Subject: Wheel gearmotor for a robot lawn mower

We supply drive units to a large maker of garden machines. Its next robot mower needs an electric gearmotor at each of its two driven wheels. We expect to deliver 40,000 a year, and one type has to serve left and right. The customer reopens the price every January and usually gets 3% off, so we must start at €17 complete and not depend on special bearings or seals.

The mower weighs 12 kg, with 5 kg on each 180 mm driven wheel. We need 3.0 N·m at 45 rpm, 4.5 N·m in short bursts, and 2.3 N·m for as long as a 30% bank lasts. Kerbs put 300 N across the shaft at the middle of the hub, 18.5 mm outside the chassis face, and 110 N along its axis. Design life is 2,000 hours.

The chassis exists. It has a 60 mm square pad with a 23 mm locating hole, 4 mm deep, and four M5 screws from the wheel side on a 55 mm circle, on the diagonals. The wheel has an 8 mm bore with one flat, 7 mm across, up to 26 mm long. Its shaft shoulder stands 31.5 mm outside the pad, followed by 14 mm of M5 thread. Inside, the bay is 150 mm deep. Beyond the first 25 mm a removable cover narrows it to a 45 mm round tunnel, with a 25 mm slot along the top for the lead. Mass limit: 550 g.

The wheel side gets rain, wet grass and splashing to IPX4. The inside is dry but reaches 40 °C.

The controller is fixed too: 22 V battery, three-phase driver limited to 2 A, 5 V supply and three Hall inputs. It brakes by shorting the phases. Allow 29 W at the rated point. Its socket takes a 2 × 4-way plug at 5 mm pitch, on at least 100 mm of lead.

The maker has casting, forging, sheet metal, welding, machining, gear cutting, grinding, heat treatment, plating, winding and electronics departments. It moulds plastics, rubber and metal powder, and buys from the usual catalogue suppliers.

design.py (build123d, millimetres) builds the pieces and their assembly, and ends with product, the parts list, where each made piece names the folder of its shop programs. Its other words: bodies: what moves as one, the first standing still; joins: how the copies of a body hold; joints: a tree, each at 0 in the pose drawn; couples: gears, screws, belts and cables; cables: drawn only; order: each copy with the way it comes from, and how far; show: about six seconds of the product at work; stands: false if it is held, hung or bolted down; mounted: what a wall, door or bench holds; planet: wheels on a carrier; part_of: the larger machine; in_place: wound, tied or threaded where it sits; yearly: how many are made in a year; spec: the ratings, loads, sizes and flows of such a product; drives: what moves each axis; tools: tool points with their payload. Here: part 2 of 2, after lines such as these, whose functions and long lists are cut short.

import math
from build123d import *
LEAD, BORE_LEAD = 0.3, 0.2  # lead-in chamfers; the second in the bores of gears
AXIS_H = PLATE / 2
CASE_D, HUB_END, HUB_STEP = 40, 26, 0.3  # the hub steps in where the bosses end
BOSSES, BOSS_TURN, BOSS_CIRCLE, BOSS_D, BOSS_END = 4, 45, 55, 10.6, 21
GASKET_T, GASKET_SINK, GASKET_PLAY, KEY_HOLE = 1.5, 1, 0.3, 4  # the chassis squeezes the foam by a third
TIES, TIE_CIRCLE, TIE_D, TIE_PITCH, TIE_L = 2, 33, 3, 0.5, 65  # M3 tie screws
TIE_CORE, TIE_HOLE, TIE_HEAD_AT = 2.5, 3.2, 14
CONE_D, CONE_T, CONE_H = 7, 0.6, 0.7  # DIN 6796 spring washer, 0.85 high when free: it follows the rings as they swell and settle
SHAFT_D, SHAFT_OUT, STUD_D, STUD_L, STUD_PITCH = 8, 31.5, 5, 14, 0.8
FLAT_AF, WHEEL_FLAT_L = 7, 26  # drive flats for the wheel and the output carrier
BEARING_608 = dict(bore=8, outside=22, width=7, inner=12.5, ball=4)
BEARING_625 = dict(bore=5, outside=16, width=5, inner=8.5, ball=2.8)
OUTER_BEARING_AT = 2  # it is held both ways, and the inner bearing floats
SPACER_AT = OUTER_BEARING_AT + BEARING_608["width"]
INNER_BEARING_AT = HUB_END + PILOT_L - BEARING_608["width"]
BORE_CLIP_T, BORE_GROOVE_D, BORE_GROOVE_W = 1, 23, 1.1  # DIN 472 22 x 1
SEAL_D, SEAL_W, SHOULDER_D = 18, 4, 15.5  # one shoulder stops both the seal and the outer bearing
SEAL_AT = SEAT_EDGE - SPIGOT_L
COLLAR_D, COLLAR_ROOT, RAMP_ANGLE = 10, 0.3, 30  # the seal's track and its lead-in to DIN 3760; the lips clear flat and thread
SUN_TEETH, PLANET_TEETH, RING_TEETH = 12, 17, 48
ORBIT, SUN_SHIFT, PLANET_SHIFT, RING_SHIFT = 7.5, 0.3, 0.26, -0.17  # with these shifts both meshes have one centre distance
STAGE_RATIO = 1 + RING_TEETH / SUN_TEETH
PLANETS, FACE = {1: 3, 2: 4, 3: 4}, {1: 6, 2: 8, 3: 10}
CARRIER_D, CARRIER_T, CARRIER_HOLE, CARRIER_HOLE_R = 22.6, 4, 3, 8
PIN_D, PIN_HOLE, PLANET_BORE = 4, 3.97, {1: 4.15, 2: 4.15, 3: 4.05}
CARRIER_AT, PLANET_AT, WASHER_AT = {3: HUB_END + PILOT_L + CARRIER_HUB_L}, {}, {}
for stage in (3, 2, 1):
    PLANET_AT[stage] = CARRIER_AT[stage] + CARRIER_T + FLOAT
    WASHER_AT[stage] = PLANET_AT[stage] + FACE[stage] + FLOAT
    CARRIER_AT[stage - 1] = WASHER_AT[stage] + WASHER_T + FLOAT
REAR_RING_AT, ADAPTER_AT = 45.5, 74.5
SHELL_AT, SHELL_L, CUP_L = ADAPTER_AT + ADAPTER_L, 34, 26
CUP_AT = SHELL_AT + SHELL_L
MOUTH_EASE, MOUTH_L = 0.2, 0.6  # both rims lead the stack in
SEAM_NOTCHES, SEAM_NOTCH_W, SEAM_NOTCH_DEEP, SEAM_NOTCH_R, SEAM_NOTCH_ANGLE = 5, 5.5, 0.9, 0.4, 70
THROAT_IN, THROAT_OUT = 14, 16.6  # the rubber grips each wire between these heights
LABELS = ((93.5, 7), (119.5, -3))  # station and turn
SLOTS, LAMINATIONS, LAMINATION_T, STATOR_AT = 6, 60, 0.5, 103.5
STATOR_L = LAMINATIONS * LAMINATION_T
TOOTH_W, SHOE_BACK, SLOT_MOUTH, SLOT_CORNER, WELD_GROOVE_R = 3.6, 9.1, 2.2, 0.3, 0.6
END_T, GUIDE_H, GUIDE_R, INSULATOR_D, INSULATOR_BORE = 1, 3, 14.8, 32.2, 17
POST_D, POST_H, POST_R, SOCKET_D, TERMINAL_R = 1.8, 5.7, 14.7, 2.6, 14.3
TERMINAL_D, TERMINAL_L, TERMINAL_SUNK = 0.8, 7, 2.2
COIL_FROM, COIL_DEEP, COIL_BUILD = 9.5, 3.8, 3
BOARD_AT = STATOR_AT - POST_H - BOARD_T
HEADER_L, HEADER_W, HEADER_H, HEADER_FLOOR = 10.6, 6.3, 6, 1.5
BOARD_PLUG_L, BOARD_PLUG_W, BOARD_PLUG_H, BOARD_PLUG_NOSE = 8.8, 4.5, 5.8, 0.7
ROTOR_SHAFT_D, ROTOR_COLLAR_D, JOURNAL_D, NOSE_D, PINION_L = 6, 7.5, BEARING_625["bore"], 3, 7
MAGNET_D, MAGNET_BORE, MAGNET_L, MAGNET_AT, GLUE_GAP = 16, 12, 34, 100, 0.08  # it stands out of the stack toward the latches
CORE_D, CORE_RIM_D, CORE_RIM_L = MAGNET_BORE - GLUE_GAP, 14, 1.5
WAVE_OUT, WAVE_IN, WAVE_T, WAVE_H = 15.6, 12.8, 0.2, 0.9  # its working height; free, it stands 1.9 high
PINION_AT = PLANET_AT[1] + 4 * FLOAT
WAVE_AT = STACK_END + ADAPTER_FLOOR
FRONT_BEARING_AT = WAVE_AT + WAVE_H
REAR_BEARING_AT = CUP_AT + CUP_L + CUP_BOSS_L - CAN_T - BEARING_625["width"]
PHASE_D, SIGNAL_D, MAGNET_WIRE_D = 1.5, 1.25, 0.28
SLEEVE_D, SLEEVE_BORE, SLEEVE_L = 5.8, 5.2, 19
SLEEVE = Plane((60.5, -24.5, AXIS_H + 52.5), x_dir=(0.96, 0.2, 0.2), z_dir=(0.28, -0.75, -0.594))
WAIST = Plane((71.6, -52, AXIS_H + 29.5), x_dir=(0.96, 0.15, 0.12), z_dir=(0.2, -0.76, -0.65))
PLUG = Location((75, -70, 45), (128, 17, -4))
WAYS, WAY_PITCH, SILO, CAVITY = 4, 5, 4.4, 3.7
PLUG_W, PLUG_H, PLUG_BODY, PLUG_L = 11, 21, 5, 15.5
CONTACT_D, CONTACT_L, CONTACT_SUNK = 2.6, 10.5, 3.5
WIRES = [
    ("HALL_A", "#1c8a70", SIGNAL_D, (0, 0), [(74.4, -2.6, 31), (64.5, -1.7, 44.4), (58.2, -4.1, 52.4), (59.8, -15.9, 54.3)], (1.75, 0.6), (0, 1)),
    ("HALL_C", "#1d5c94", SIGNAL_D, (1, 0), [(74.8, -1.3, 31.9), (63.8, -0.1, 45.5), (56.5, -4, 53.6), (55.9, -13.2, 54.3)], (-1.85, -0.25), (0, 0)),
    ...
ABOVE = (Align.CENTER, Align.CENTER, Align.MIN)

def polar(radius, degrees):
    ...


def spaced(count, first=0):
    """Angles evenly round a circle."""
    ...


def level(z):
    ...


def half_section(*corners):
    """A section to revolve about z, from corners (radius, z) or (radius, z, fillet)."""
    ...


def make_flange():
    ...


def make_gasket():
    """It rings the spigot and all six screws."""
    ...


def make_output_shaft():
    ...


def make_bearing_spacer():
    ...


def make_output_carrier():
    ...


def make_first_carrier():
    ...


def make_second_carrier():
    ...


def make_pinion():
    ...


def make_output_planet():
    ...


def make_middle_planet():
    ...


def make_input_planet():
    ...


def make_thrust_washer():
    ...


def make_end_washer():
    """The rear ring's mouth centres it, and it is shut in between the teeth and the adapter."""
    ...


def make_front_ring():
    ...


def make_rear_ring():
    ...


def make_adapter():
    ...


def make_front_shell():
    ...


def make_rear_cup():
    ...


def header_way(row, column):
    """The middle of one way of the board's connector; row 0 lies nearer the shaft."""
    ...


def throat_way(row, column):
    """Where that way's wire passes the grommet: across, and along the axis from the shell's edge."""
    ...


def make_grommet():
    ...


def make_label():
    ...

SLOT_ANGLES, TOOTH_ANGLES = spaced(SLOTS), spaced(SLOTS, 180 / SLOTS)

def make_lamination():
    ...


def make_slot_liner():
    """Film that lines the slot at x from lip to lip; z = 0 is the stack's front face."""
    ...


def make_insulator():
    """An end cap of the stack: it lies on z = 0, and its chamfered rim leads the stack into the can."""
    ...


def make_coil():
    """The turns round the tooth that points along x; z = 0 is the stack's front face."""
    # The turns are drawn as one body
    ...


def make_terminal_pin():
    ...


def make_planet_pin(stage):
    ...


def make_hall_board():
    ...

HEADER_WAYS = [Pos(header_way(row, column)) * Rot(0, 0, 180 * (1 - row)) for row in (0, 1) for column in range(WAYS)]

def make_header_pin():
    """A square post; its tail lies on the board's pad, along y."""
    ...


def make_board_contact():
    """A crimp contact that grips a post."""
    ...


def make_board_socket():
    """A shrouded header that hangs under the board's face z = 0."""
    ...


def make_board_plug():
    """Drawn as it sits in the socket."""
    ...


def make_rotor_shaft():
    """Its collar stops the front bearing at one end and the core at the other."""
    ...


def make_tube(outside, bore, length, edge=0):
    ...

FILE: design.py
def make_rotor_core():
    """The magnet is bonded against the rim at its rear end."""
    bore, r, rim, end = ROTOR_SHAFT_D / 2, CORE_D / 2, CORE_RIM_D / 2, MAGNET_L + CORE_RIM_L
    with BuildPart() as core:
        revolve(half_section((bore, LEAD), (bore + LEAD, 0), (r - LEAD, 0), (r, LEAD), (r, MAGNET_L), (rim, MAGNET_L), (rim, end - LEAD),
                             (rim - LEAD, end), (bore + LEAD, end), (bore, end - LEAD)), Axis.Z)
    return core.part


def make_rotor_magnet():
    return make_tube(MAGNET_D, MAGNET_BORE, MAGNET_L, LEAD)


def make_inner_ring(bore, outside, width, inner, ball):
    with BuildPart() as ring:
        add(make_tube(inner, bore, width, LEAD))
        with Locations(level(width / 2)):
            Torus((bore + outside) / 4, ball / 2 + 0.01, mode=Mode.SUBTRACT)  # raceway
    return ring.part


def make_outer_ring(bore, outside, width, inner, ball):
    """The outer ring with the row of balls and both seals, which stand back from its faces."""
    r, land, gap, back = outside / 2, outside / 2 - 0.2 * width - 0.3, inner / 2 + 0.3, 0.2
    with BuildPart() as ring:
        revolve(half_section((gap, back), (land, back), (land, 0), (r - LEAD, 0), (r, LEAD), (r, width - LEAD), (r - LEAD, width),
                             (land, width), (land, width - back), (gap, width - back)), Axis.Z)
        with Locations(level(width / 2)):
            Torus((bore + outside) / 4, ball / 2)
    return ring.part


def make_shaft_seal():
    """The dust lip lies at z = 0, toward the wheel; both lips are drawn as they sit on the shaft."""
    r, h = COLLAR_D / 2, (SEAL_D - COLLAR_D) / 2
    ring = [(0.93, 0), (1, 0.1), (1, 0.9), (0.93, 1), (0.76, 1), (0.72, 0.95), (0.72, 0.28)]
    lip = [(0.3, 0.28), (0.25, 0.42), (0.3, 0.56), (0.3, 0.76), (0.36, 0.8), (0.36, 0.88), (0.3, 0.95), (0.23, 0.95), (0, 0.72), (0.205, 0.28)]
    dust_lip = [(0.205, 0.2), (0, 0.1), (0, 0.04), (0.22, 0.02), (0.24, 0)]
    with BuildPart() as seal:
        revolve(half_section(*[(r + a * h, b * SEAL_W) for a, b in ring], *[(r + a * SEAL_W, b * SEAL_W) for a, b in lip + dust_lip]), Axis.Z)
        with Locations((0, 0, 0.66 * SEAL_W)):
            Torus(r + 0.34 * SEAL_W, 0.07 * SEAL_W)  # garter spring
    return seal.part


def make_bore_circlip():
    lug, band, hole, gap = 4.2, 2.5, 2, 5.1
    outer = BORE_GROOVE_D / 2
    reach, across = outer - lug + hole, gap / 2 + hole
    turn = math.asin(across / reach)
    with BuildPart() as clip:
        with BuildSketch() as flat:
            Circle(outer + band)
            with Locations((0, -0.2 * band)):
                Circle(outer - 0.8 * band, mode=Mode.SUBTRACT)
            with Locations(Rot(0, 0, math.degrees(turn))), Locations((-gap / 4, -outer)):
                Rectangle(2 * hole + gap / 2, 2 * lug)
            mirror(about=Plane.YZ)
            Circle(outer, mode=Mode.INTERSECT)
            Rectangle(gap, 2 * outer, align=(Align.CENTER, Align.MAX), mode=Mode.SUBTRACT)
            fillet(flat.vertices(), 0.2 * band)
            with Locations(*[(side * across, -reach * math.cos(turn)) for side in (-1, 1)]):
                Circle(hole / 2, mode=Mode.SUBTRACT)
        extrude(amount=BORE_CLIP_T)
    return clip.part


def make_spring_washer():
    """A flat cone: its inner edge bears on the head at z = 0, its outer edge on the flange."""
    bore, r = TIE_HOLE / 2, CONE_D / 2
    with BuildPart() as washer:
        revolve(half_section((bore, 0), (r, CONE_H - CONE_T), (r, CONE_H), (bore, CONE_T)), Axis.Z)
    return washer.part


def make_wave_washer():
    wave = (WAVE_H - WAVE_T) / 2
    rim = lambda d: Edge.make_spline([(*polar(d / 2, a), wave + polar(wave, 3 * a)[0]) for a in range(0, 360, 10)], periodic=True)
    with BuildPart() as washer:
        extrude(Face.make_surface_from_curves(rim(WAVE_IN), rim(WAVE_OUT)), amount=WAVE_T, dir=(0, 0, 1))
    return washer.part


def make_tie_screw():
    head_d, head_h, key = 5.5, 3, 2.5
    with BuildPart() as screw:
        revolve(half_section((0, -TIE_L), (TIE_D / 2 - 0.35, -TIE_L), (TIE_D / 2, 0.35 - TIE_L), (TIE_D / 2, 0), (head_d / 2, 0),
                             (head_d / 2, head_h - LEAD), (head_d / 2 - 0.25, head_h), (0, head_h)), Axis.Z)
        with BuildSketch(level(head_h)):
            RegularPolygon(key / 2, 6, major_radius=False)
        extrude(amount=-0.55 * head_h, mode=Mode.SUBTRACT)
    return screw.part


def make_sleeve():
    return make_tube(SLEEVE_D, SLEEVE_BORE, SLEEVE_L)


def way(row, column):
    """The middle of one of the plug's ways; row 0 lies by the latch."""
    return (row - 0.5) * WAY_PITCH, ((WAYS - 1) / 2 - column) * WAY_PITCH


def make_plug():
    """The wires enter at z = 0, the silos point along z and the latch lies toward -x."""
    ways, side = [way(row, column) for row in (0, 1) for column in range(WAYS)], PLUG_W / 2
    with BuildPart() as plug:
        with BuildSketch():
            RectangleRounded(PLUG_W, PLUG_H, 0.4)
        extrude(amount=PLUG_BODY)
        with BuildSketch(level(PLUG_BODY)) as silos:
            with Locations(*ways):
                Rectangle(SILO, SILO)
            chamfer([v for v in silos.vertices() if abs(v.X) < 1 and abs(v.Y) < WAY_PITCH], 0.6)  # keys
        extrude(amount=PLUG_L - PLUG_BODY)
        chamfer(plug.edges().group_by(Axis.Z)[-1], 0.2)
        # Grip rib, keying ribs, latch guards and the latch
        with Locations((side, 0, 0)):
            Box(1.2, PLUG_H - 3, 1.2, align=(Align.MIN, Align.CENTER, Align.MIN))
        with Locations((1.1 - side, 0, 0)):
            Box(2, PLUG_H + 0.8, PLUG_BODY, align=ABOVE)
        for y in (-7.8, 5.4):
            with BuildSketch(Plane.XZ.offset(-y)):
                Polygon((-side, 0), (-side, PLUG_BODY), (-side - 1.5, PLUG_BODY), (-side - 2.6, 1.5), (-side - 2.6, 0), align=None)
            extrude(amount=2.4, dir=(0, 1, 0))
        with BuildSketch(Plane.XZ):
            Polygon((-side + 1, 11), (-side - 0.6, 11), (-side - 1.4, 8), (-side - 2.2, 6.8), (-side - 2.2, 6), (-side - 1.7, 6), (-side - 2.5, 2),
                    (-side - 3.4, 1), (-side - 3.4, -0.8), (-side - 1.6, -0.8), (-side - 0.6, 5.5), (-side + 0.2, 9.5), (-side + 1, 9.5), align=None)
        extrude(amount=4, both=True)
        with Locations(*ways):
            Box(CAVITY, CAVITY, CONTACT_SUNK, align=ABOVE, mode=Mode.SUBTRACT)
            Cylinder(CONTACT_D / 2, CONTACT_SUNK + CONTACT_L, align=ABOVE, mode=Mode.SUBTRACT)
            Cylinder(0.9, PLUG_L, align=ABOVE, mode=Mode.SUBTRACT)
            with Locations((CAVITY / 2, 0)):  # the lance that keeps a contact in
                Box(0.5, 1.2, CONTACT_SUNK, align=(Align.MAX, Align.CENTER, Align.MIN))
    return plug.part


def make_contact():
    """A crimp barrel behind a socket."""
    r = CONTACT_D / 2
    with BuildPart() as contact:
        revolve(half_section((0, 3), (0.85, 3), (0.85, 0), (r - 0.2, 0), (r - 0.2, 4), (r, 4.5), (r, CONTACT_L), (0.8, CONTACT_L), (0.8, 5), (0, 5)), Axis.Z)
    return contact.part


CENTRE_LINE = Plane((0, 0, AXIS_H), x_dir=(0, 1, 0), z_dir=(1, 0, 0)).location
FLIP = Rot(0, 180, 0)


def at(station, turn=0, radius=0):
    """A place on the centre line, or off it at that angle and radius."""
    return CENTRE_LINE * Pos(0, 0, station) * Rot(0, 0, turn) * Pos(radius, 0, 0)


def in_mesh(stage):
    return [at(PLANET_AT[stage], angle, ORBIT) for angle in spaced(PLANETS[stage])]


def pin_places(stage):
    return [at(CARRIER_AT[stage], angle, ORBIT) for angle in spaced(PLANETS[stage])]


def copies(piece, places):
    return [place * piece for place in places]


def stop(point, direction):
    return ["case", list(Vector(point)), list(Vector(direction).normalized())]


def harness_wire(job, colour, d, place, loop, in_sleeve, in_plug):
    """From the board's plug, through grommet and sleeve, to its contact."""
    (y, z), along = header_way(*place), SHELL_AT + throat_way(*place)[1]
    plug_end = BOARD_AT - HEADER_FLOOR - BOARD_PLUG_H
    exit_at = Vector(along, y, AXIS_H + THROAT_OUT)
    sleeve = [SLEEVE.from_local_coords((*in_sleeve, along)) for along in (0, SLEEVE_L)]
    waist = WAIST.from_local_coords((in_sleeve[0], 1.3 * in_sleeve[1], 0))
    plug = [(PLUG * Pos(*way(*in_plug), along)).position for along in (-1, CONTACT_SUNK + 3)]
    bow = [exit_at, *[Vector(p) + (0, 0, AXIS_H) for p in loop], sleeve[0]]
    through = [stop((x, y, AXIS_H + z), (-1, 0, 0)) for x in (BOARD_AT - HEADER_H, plug_end)]
    through += [stop(point, (0, 0, 1)) for point in ((along, y, AXIS_H + THROAT_IN), exit_at)]
    through += [stop(b, (c - b).normalized() + (b - a).normalized()) for a, b, c in zip(bow, bow[1:], bow[2:])]
    through += [*[stop(p, SLEEVE.z_dir) for p in sleeve], stop(waist, WAIST.z_dir), *[stop(p, plug[1] - plug[0]) for p in plug]]
    return {"d": d, "finish": f"{colour} plastic", "through": through}


def coil_lead(tooth, side):
    """From a coil's end turn, over the guide, to the terminal pin on that side."""
    above = STATOR_AT - END_T - GUIDE_H - 0.6
    start = (at(STATOR_AT - END_T - COIL_BUILD, tooth, COIL_FROM + COIL_DEEP / 2) * Pos(0, side * TOOTH_W / 2, 0)).position
    end = at(above, tooth + side * 180 / SLOTS, TERMINAL_R).position
    across = Vector(0, end.Y - start.Y, end.Z - start.Z).normalized()
    return {"d": MAGNET_WIRE_D, "finish": "copper", "through": [stop(start, across - (0.7, 0, 0)), stop(end, across)]}


if __name__ == "__main__":
    output_bearings = [at(OUTER_BEARING_AT), at(INNER_BEARING_AT)]
    rotor_bearings = [at(FRONT_BEARING_AT), at(REAR_BEARING_AT)]
    tie_heads = [at(TIE_HEAD_AT, angle, TIE_CIRCLE / 2) for angle in spaced(TIES)]
    header_ways = [at(BOARD_AT) * place for place in HEADER_WAYS]
    assembly = Compound(children=[
        at(0) * make_flange(),  # Flange-1
        at(GASKET_SINK - GASKET_T) * make_gasket(),  # Gasket-1
        at(SEAL_AT) * make_shaft_seal(),  # Shaft seal-1
        *copies(make_outer_ring(**BEARING_608), output_bearings),  # Output bearing outer ring
        *copies(make_inner_ring(**BEARING_608), output_bearings),  # Output bearing inner ring
        at(SPACER_AT) * make_bore_circlip(),  # Bore circlip-1
        at(0) * make_output_shaft(),  # Output shaft-1
        at(SPACER_AT) * make_bearing_spacer(),  # Bearing spacer-1
        at(CARRIER_AT[3]) * make_output_carrier(),  # Output carrier-1
        at(CARRIER_AT[2]) * make_second_carrier(),  # Second carrier-1
        at(CARRIER_AT[1]) * make_first_carrier(),  # First carrier-1
        *copies(make_planet_pin(3), pin_places(3)),  # Output pin
        *copies(make_planet_pin(2), pin_places(2)),  # Middle pin
        *copies(make_planet_pin(1), pin_places(1)),  # Input pin
        *copies(make_output_planet(), in_mesh(3)),  # Output planet
        *copies(make_middle_planet(), in_mesh(2)),  # Middle planet
        *copies(make_input_planet(), in_mesh(1)),  # Input planet
        *copies(make_thrust_washer(), [at(WASHER_AT[stage]) for stage in (3, 2)]),  # Thrust washer
        at(WASHER_AT[1]) * make_end_washer(),  # End washer-1
        at(HUB_END) * make_front_ring(),  # Front ring-1
        at(REAR_RING_AT) * make_rear_ring(),  # Rear ring-1
        *copies(make_tie_screw(), [place * FLIP for place in tie_heads]),  # Tie screw
        *copies(make_spring_washer(), tie_heads),  # Spring washer
        at(ADAPTER_AT) * make_adapter(),  # Adapter-1
        at(SHELL_AT) * make_front_shell(),  # Front shell-1
        at(CUP_AT) * make_rear_cup(),  # Rear cup-1
        at(SHELL_AT) * make_grommet(),  # Grommet-1
        *copies(make_label(), [at(*label) for label in LABELS]),  # Label
        *copies(make_lamination(), [at(STATOR_AT + k * LAMINATION_T) for k in range(LAMINATIONS)]),  # Stator lamination
        *copies(make_insulator(), [at(STATOR_AT) * FLIP, at(STATOR_AT + STATOR_L)]),  # Insulator
        *copies(make_slot_liner(), [at(STATOR_AT, angle) for angle in SLOT_ANGLES]),  # Slot liner
        *copies(make_coil(), [at(STATOR_AT, angle) for angle in TOOTH_ANGLES]),  # Stator coil
        *copies(make_terminal_pin(), [at(STATOR_AT - END_T - GUIDE_H + TERMINAL_SUNK - TERMINAL_L, angle, TERMINAL_R) for angle in SLOT_ANGLES]),  # Terminal pin
        at(BOARD_AT) * make_hall_board(),  # Hall board-1
        at(BOARD_AT) * make_board_socket(),  # Board socket-1
        *copies(make_header_pin(), header_ways),  # Header pin
        at(BOARD_AT) * make_board_plug(),  # Board plug-1
        *copies(make_board_contact(), header_ways),  # Board contact
        at(PINION_AT) * make_rotor_shaft(),  # Rotor shaft-1
        at(PINION_AT) * make_pinion(),  # Pinion-1
        at(MAGNET_AT) * make_rotor_core(),  # Rotor core-1
        at(MAGNET_AT) * make_rotor_magnet(),  # Rotor magnet-1
        *copies(make_outer_ring(**BEARING_625), rotor_bearings),  # Rotor bearing outer ring
        *copies(make_inner_ring(**BEARING_625), rotor_bearings),  # Rotor bearing inner ring
        at(WAVE_AT) * make_wave_washer(),  # Wave washer-1
        SLEEVE.location * make_sleeve(),  # Sleeve-1
        PLUG * make_plug(),  # Plug-1
        *copies(make_contact(), [PLUG * Pos(*way(*wire[-1]), CONTACT_SUNK) for wire in WIRES]),  # Plug contact
    ])


def named(piece, count, first=1):
    return [f"{piece}-{k}" for k in range(first, first + count)]


def made(name, material, finish, **more):
    return {name: {"folder": name.lower().replace(" ", "_"), "material": material, "finish": finish, **more}}


def bought(name, what, material, finish, **more):
    return {name: {"bought": what, "material": material, "finish": finish, **more}}


def hinge(name, on, moves, place):
    return {"name": name, "type": "hinge", "on": on, "moves": moves, "at": list(place.position), "axis": [1, 0, 0]}


def put(*names, side, travel):
    return {"put": list(names), "from": [side, 0, 0], "travel": travel}


WHEEL_SIDE, MOTOR_SIDE = -1, 1
STAGE_NAME = {1: "Input", 2: "Middle", 3: "Output"}
CARRIER = {1: "First carrier-1", 2: "Second carrier-1", 3: "Output carrier-1"}
CARRIER_JOINT = {0: "rotor", 1: "first carrier", 2: "second carrier", 3: "wheel"}
CARRIER_BODY = {0: "rotor", 1: "first carrier", 2: "second carrier", 3: "output"}
SUN = {1: "Pinion-1", 2: CARRIER[1], 3: CARRIER[2]}
RING = {1: "Rear ring-1", 2: "Rear ring-1", 3: "Front ring-1"}
planets = {stage: named(f"{name} planet", PLANETS[stage]) for stage, name in STAGE_NAME.items()}
pins = {stage: named(f"{name} pin", PLANETS[stage]) for stage, name in STAGE_NAME.items()}
laminations, liners, coils = named("Stator lamination", LAMINATIONS), named("Slot liner", SLOTS), named("Stator coil", SLOTS)
terminals, contacts = named("Terminal pin", SLOTS), named("Plug contact", 2 * WAYS)
header_pins, board_contacts = named("Header pin", 2 * WAYS), named("Board contact", 2 * WAYS)
IN_SHELL = int((SHELL_AT + SHELL_L - SEAM_NOTCH_DEEP - STATOR_AT) / LAMINATION_T)
IN_CUP = round((CUP_AT + MOUTH_L - STATOR_AT) / LAMINATION_T)
PLUG_NAME = "crimp plug, 2 x 4 ways, 5 mm pitch, keyed and latching, 7 A a way"
HEADER_NAME = "shrouded surface-mount header, 2 x 4 ways, 2 mm pitch, keyed, 3 A a way"
BOARD_PLUG_NAME = "crimp plug, 2 x 4 ways, 2 mm pitch, keyed and latching, 3 A a way"
WHEEL_SEAT = [-SHAFT_OUT + WHEEL_FLAT_L / 2, 0, AXIS_H]

product = {
    "name": "Robot mower wheel gearmotor",
    "yearly": 40000,
    "part_of": "robot lawn mower",
    "stands": False,
    "mounted": ["Flange-1"],
    "pieces": {
        **made("Flange", "aluminium A380", "#a9a8a2 aluminium"),
        **made("Gasket", "foam", "black foam"),  # closed-cell EPDM, self-adhesive
        **made("Output shaft", "stainless steel 420", "#7d7a6c steel",
               threads=[{"male": True, "d": STUD_D, "pitch": STUD_PITCH, "from": [0, 0, -SHAFT_OUT - STUD_L], "to": [0, 0, -SHAFT_OUT]}]),
        **made("Bearing spacer", "free-cutting steel 11SMnPb30", "steel"),
        # The carriers are powder metal, injection moulded
        **made("Output carrier", "case-hardening steel 16MnCr5", "steel"),
        **made("Second carrier", "case-hardening steel 16MnCr5", "steel"),
        **made("First carrier", "case-hardening steel 16MnCr5", "steel"),
        **made("Output planet", "case-hardening steel 16MnCr5", "steel"),
        **made("Middle planet", "acetal (POM)", "white plastic"),
        **made("Input planet", "acetal (POM)", "white plastic"),
        **made("Thrust washer", "stainless spring steel 301", "stainless steel"),
        **made("End washer", "stainless spring steel 301", "stainless steel"),
        **made("Front ring", "PA6-GF30", "#232827 plastic"),
        **made("Rear ring", "PA6-GF30", "#232827 plastic"),
        **made("Adapter", "aluminium A380", "#a9a8a2 aluminium"),
        **made("Front shell", "steel DC01", "zinc steel", set=True),
        **made("Rear cup", "steel DC01", "zinc steel"),
        **made("Grommet", "rubber EPDM", "black rubber"),
        **made("Stator lamination", "electrical steel M400-50A", "dark grey steel"),
        **made("Insulator", "PBT-GF30", "#e6dfc8 plastic"),
        **made("Hall board", "FR4", "green"),
        **made("Rotor shaft", "stainless steel 420", "ground steel"),
        **made("Pinion", "case-hardening steel 16MnCr5", "steel"),
        **made("Rotor core", "free-cutting steel 11SMnPb30", "steel"),
        **bought("Output bearing outer ring", "ball bearing 608-2RS, 8 x 22 x 7", "bearing steel", "ground steel", grams=8.8),
        **bought("Output bearing inner ring", "ball bearing 608-2RS, 8 x 22 x 7", "bearing steel", "ground steel", grams=3.2),
        **bought("Rotor bearing outer ring", "ball bearing 625-2RS, 5 x 16 x 5", "bearing steel", "ground steel", grams=3.8),
        **bought("Rotor bearing inner ring", "ball bearing 625-2RS, 5 x 16 x 5", "bearing steel", "ground steel", grams=1.2),
        "Tie screw": {"bought": f"ISO4762 M{TIE_D}x{TIE_L}"},
        **bought("Shaft seal", f"rotary shaft seal {COLLAR_D} x {SEAL_D} x {SEAL_W}, type AS, nbr, greased between its lips", "rubber", "black rubber", grams=1.5),
        **bought("Bore circlip", "bore circlip DIN 472 22 x 1, groove 23 x 1.1", "spring steel", "blackened spring steel", grams=1.0, flexible=True),
        **bought("Spring washer", "conical spring washer DIN 6796 M3, 3.2 x 7 x 0.6, captive on its screw", "spring steel", "blackened spring steel", grams=0.14, flexible=True),
        **bought("Wave washer", "wave spring washer for bearing 625, 15.6 x 12.8 x 0.2, 20 N", "spring steel", "bright steel", grams=0.1, flexible=True),
        **{f"{name} pin": {"bought": f"hardened dowel pin {PIN_D} m6 x {CARRIER_T + FACE[stage]}, steel, ISO 8734", "material": "hardened steel, 60 HRC", "finish": "ground steel"}
           for stage, name in STAGE_NAME.items()},
        **bought("Stator coil", "enamelled copper wire 0.25 mm, class F, 125 turns", "copper", "copper", grams=4.5),
        **bought("Slot liner", "slot insulation, polyester film strip 0.25, class F", "PET", "white plastic", grams=0.25, flexible=True),
        **bought("Terminal pin", "tinned terminal pin 0.8 x 7, knurled at its foot", "brass", "tin", grams=0.03),
        **bought("Rotor magnet", "bonded neodymium ring magnet 16 x 12 x 34, four poles", "neodymium", "dark grey", grams=17.9),
        **bought("Label", "self-adhesive polyester label 35 x 12, blank", "PET", "#d4d6d4 plastic", grams=0.05),
        **bought("Board socket", HEADER_NAME, "PA6", "#ecebdc plastic", grams=0.25),
        **bought("Header pin", HEADER_NAME, "brass", "tin", grams=0.02),
        **bought("Board plug", BOARD_PLUG_NAME, "PA6", "#ecebdc plastic", grams=0.16),
        **bought("Board contact", BOARD_PLUG_NAME, "phosphor bronze", "tin", grams=0.04),
        **bought("Sleeve", "PVC harness sleeve 5.2 x 0.3", "PVC", "black plastic", grams=0.15),
        **bought("Plug", PLUG_NAME, "PA6", "#ecebdc plastic", grams=2.4),
        **bought("Plug contact", PLUG_NAME, "brass", "tin", grams=0.2),
    },
    "bodies": {
        "case": [],
        "output": ["Output shaft-1", CARRIER[3], *pins[3], "Bearing spacer-1", *named("Output bearing inner ring", 2)],
        "second carrier": [CARRIER[2], *pins[2]],
        "first carrier": [CARRIER[1], *pins[1]],
        "rotor": ["Rotor shaft-1", "Pinion-1", "Rotor core-1", "Rotor magnet-1", *named("Rotor bearing inner ring", 2)],
        **{planet.lower(): [planet] for stage in planets for planet in planets[stage]},
    },
    "joins": [
        ["Output bearing outer ring-1", "Flange-1", "press"],
        # Both shafts' bearing seats are ground a few microns over the size drawn
        *[[ring, "Output shaft-1", "press"] for ring in named("Output bearing inner ring", 2)],
        ["Shaft seal-1", "Flange-1", "press"],  # its rubber rim is drawn squeezed
        ["Gasket-1", "Flange-1", "glue"],
        [CARRIER[3], "Output shaft-1", "press"],
        *[[pin, CARRIER[stage], "press"] for stage in pins for pin in pins[stage]],
        ["Rotor bearing outer ring-2", "Rear cup-1", "glue"],  # retaining compound; the front bearing floats on the wave washer
        *[[ring, "Rotor shaft-1", "press"] for ring in named("Rotor bearing inner ring", 2)],
        ["Pinion-1", "Rotor shaft-1", "press"],
        ["Rotor core-1", "Rotor shaft-1", "glue"],
        ["Rotor magnet-1", "Rotor core-1", "glue"],
        *[[a, b, "weld"] for a, b in zip(laminations, laminations[1:])],  # four laser seams along the stack
        # The stack is pressed into both cans wet with retaining compound (gaps to 0.15, 175 C), which holds where a formed bore runs large
        *[[sheet, "Front shell-1", how] for sheet in laminations[:IN_SHELL] for how in ("press", "glue")],
        *[[sheet, "Rear cup-1", how] for sheet in laminations[IN_CUP:] for how in ("press", "glue")],
        ["Adapter-1", "Front shell-1", "press"],
        ["Front shell-1", "Adapter-1", "stake"],
        *[[screw, "Adapter-1", "glue"] for screw in named("Tie screw", TIES)],  # removable thread locker
        *[[coil, insulator, "tie"] for coil in coils for insulator in named("Insulator", 2)],  # wound on in place
        *[[pin, "Insulator-1", "press"] for pin in terminals],  # the knurl that grips is not drawn
        *[[pin, "Hall board-1", "solder"] for pin in terminals + header_pins],
        ["Board plug-1", "Board socket-1", "snap"],
        ["Label-1", "Front shell-1", "glue"],
        ["Label-2", "Rear cup-1", "glue"],
    ],
    "joints": [
        hinge("wheel", "case", "output", at(OUTER_BEARING_AT)),
        # These two carriers have no bearing: they float, centred by their meshes
        *[hinge(CARRIER_JOINT[stage], "case", CARRIER_BODY[stage], at(CARRIER_AT[stage])) for stage in (2, 1)],
        hinge("rotor", "case", "rotor", at(FRONT_BEARING_AT)),
        *[hinge(planet.lower(), CARRIER_BODY[stage], planet.lower(), place) for stage in planets for planet, place in zip(planets[stage], in_mesh(stage))],
    ],
    "couples": [couple for stage in (3, 2, 1) for couple in (
        *[{"follows": planet.lower(), "drive": CARRIER_JOINT[stage], "ratio": -RING_TEETH / PLANET_TEETH, "between": [planet, RING[stage]], "planet": True}
          for planet in planets[stage]],
        {"follows": CARRIER_JOINT[stage - 1], "drive": CARRIER_JOINT[stage], "ratio": STAGE_RATIO, "between": [SUN[stage], planets[stage][0]], "planet": True},
    )],
    # 28 mN m/A x 1.32 A x 125 x 65% = 3.0 N m; the mower's driver limits the current to 2 A.
    # 45 rpm at the wheel is 5,625 rpm at the rotor, which takes 19 V with the winding hot.
    "drives": [{"joint": "wheel", "by": ["Stator coil-1", "Rotor magnet-1"], "rated": 3.0, "peak": 4.5, "speed": 270, "brake": False}],
    "tools": [{"on": "Output shaft-1", "at": WHEEL_SEAT, "payload_kg": 5}],

    # Rails, all from the mower's controller through the plug; its battery, fuse, three-phase driver and stop button are outside this unit:
    #   22 V, 1.32 A rated and 2 A peak: phases U, V, W on the black, white and red wires (22 AWG), through the board's connector to the terminal pins and the coils
    #   5 V, 20 mA: orange and brown (26 AWG), for the three Hall latches, which answer on green, yellow and blue
    # The coils form a parallel delta of 1.2 ohm, each between two neighbouring pins. There is no brake: the driver shorts the phases.
    "cables": [*[harness_wire(*wire) for wire in WIRES], *[coil_lead(tooth, side) for tooth in TOOTH_ANGLES for side in (-1, 1)]],
    "order": [
        put("Flange-1", side=WHEEL_SIDE, travel=30),
        put("Output bearing outer ring-1", "Output bearing inner ring-1", side=MOTOR_SIDE, travel=32),  # pressed by its outer ring
        put("Bore circlip-1", side=MOTOR_SIDE, travel=25),
        put("Output shaft-1", side=WHEEL_SIDE, travel=42),  # a tube from the motor side backs the inner ring
        put("Bearing spacer-1", side=MOTOR_SIDE, travel=30),
        put("Output bearing outer ring-2", "Output bearing inner ring-2", side=MOTOR_SIDE, travel=15),  # pressed by its inner ring
        {"group": "output", "steps": [{"put": [CARRIER[3]]}, put(*pins[3], side=MOTOR_SIDE, travel=10)]},
        put("@output", side=MOTOR_SIDE, travel=10),
        # Teeth, pins, washers and the room behind the seal are greased; the grease is not drawn
        put("Shaft seal-1", side=WHEEL_SIDE, travel=50),
        put("Front ring-1", side=MOTOR_SIDE, travel=25),
        put(*planets[3], side=MOTOR_SIDE, travel=15),
        {"group": "second", "steps": [{"put": [CARRIER[2]]}, put(*pins[2], side=MOTOR_SIDE, travel=10), put("Thrust washer-1", side=WHEEL_SIDE, travel=12)]},
        put("@second", side=MOTOR_SIDE, travel=15),
        put(*planets[2], side=MOTOR_SIDE, travel=10),
        put("Rear ring-1", side=MOTOR_SIDE, travel=20),
        {"group": "first", "steps": [{"put": [CARRIER[1]]}, put(*pins[1], side=MOTOR_SIDE, travel=10), put("Thrust washer-2", side=WHEEL_SIDE, travel=12)]},
        put("@first", side=MOTOR_SIDE, travel=30),
        put(*planets[1], side=MOTOR_SIDE, travel=15),
        put("End washer-1", side=MOTOR_SIDE, travel=10),
        {"group": "stator", "steps": [
            {"put": laminations[:1]},
            *[put(sheet, side=MOTOR_SIDE, travel=3) for sheet in laminations[1:]],
            put(*liners, side=MOTOR_SIDE, travel=35),
            put("Insulator-1", side=WHEEL_SIDE, travel=8),
            put("Insulator-2", side=MOTOR_SIDE, travel=8),
            put(*terminals, side=WHEEL_SIDE, travel=8),
            {"put": coils, "in_place": "wound"},
            {"group": "board", "steps": [{"put": ["Hall board-1"]}, put("Board socket-1", *header_pins, side=WHEEL_SIDE, travel=5)]},
            put("@board", side=WHEEL_SIDE, travel=8),
        ]},
        {"group": "bracket", "steps": [
            {"put": ["Adapter-1"]},
            put("Wave washer-1", side=MOTOR_SIDE, travel=20),
            put("Rotor bearing outer ring-1", "Rotor bearing inner ring-1", side=MOTOR_SIDE, travel=18),
        ]},
        {"group": "magnet", "steps": [{"put": ["Rotor core-1"]}, put("Rotor magnet-1", side=WHEEL_SIDE, travel=38)]},
        {"group": "rotor", "steps": [
            {"put": ["Rotor shaft-1"]},
            put("@magnet", side=MOTOR_SIDE, travel=48),
            put("Rotor bearing outer ring-2", "Rotor bearing inner ring-2", side=MOTOR_SIDE, travel=10),
        ]},
        {"group": "motor", "steps": [
            {"put": ["Front shell-1"]},
            put("@stator", side=MOTOR_SIDE, travel=30),  # held against the pegs until its compound has set
            # The harness comes finished and tested, with grommet, sleeve and both plugs on its wires
            put("Board plug-1", *board_contacts, "Grommet-1", "Sleeve-1", "Plug-1", *contacts, side=WHEEL_SIDE, travel=20),
            put("@bracket", side=WHEEL_SIDE, travel=12),
            put("@rotor", side=MOTOR_SIDE, travel=80),  # a tube through the adapter's floor backs the front inner ring
            put("Pinion-1", side=WHEEL_SIDE, travel=10),  # while the shaft's rear end can still be backed up
            put("Rear cup-1", side=MOTOR_SIDE, travel=35),  # pressed home against the shell, which gives the wave washer its working height, and held until its compound has set
        ]},
        put("@motor", side=MOTOR_SIDE, travel=18),
        *[step for k in range(1, TIES + 1) for step in (
            {"group": f"tie {k}", "steps": [{"put": [f"Tie screw-{k}"]}, put(f"Spring washer-{k}", side=MOTOR_SIDE, travel=TIE_L + 2)]},
            put(f"@tie {k}", side=WHEEL_SIDE, travel=85),
        )],
        put("Gasket-1", side=WHEEL_SIDE, travel=50),
        {"put": named("Label", 2), "from": [0, 0, 1], "travel": 15},
    ],
    "show": [{"move": {"wheel": 540}, "seconds": 3, "steady": True}, {"move": {"wheel": 540}, "seconds": 0.5}, {"move": {"wheel": 0}, "seconds": 3}],
    "spec": {
        "grams": 515,
        "volts": 22,
        "watts": 29,
        "mates": [["Flange-1", f"PCD {BOSS_CIRCLE}"], ["Output shaft-1", f"M{STUD_D}"]],
        "loads": [
            {"joint": "wheel", "newton_metres": 4.5},
            {"on": "Output shaft-1", "newtons": 300, "way": [0, 0, 1], "at": WHEEL_SEAT},
            {"on": "Output shaft-1", "newtons": 110, "way": [1, 0, 0], "at": WHEEL_SEAT},
        ],
    },
}
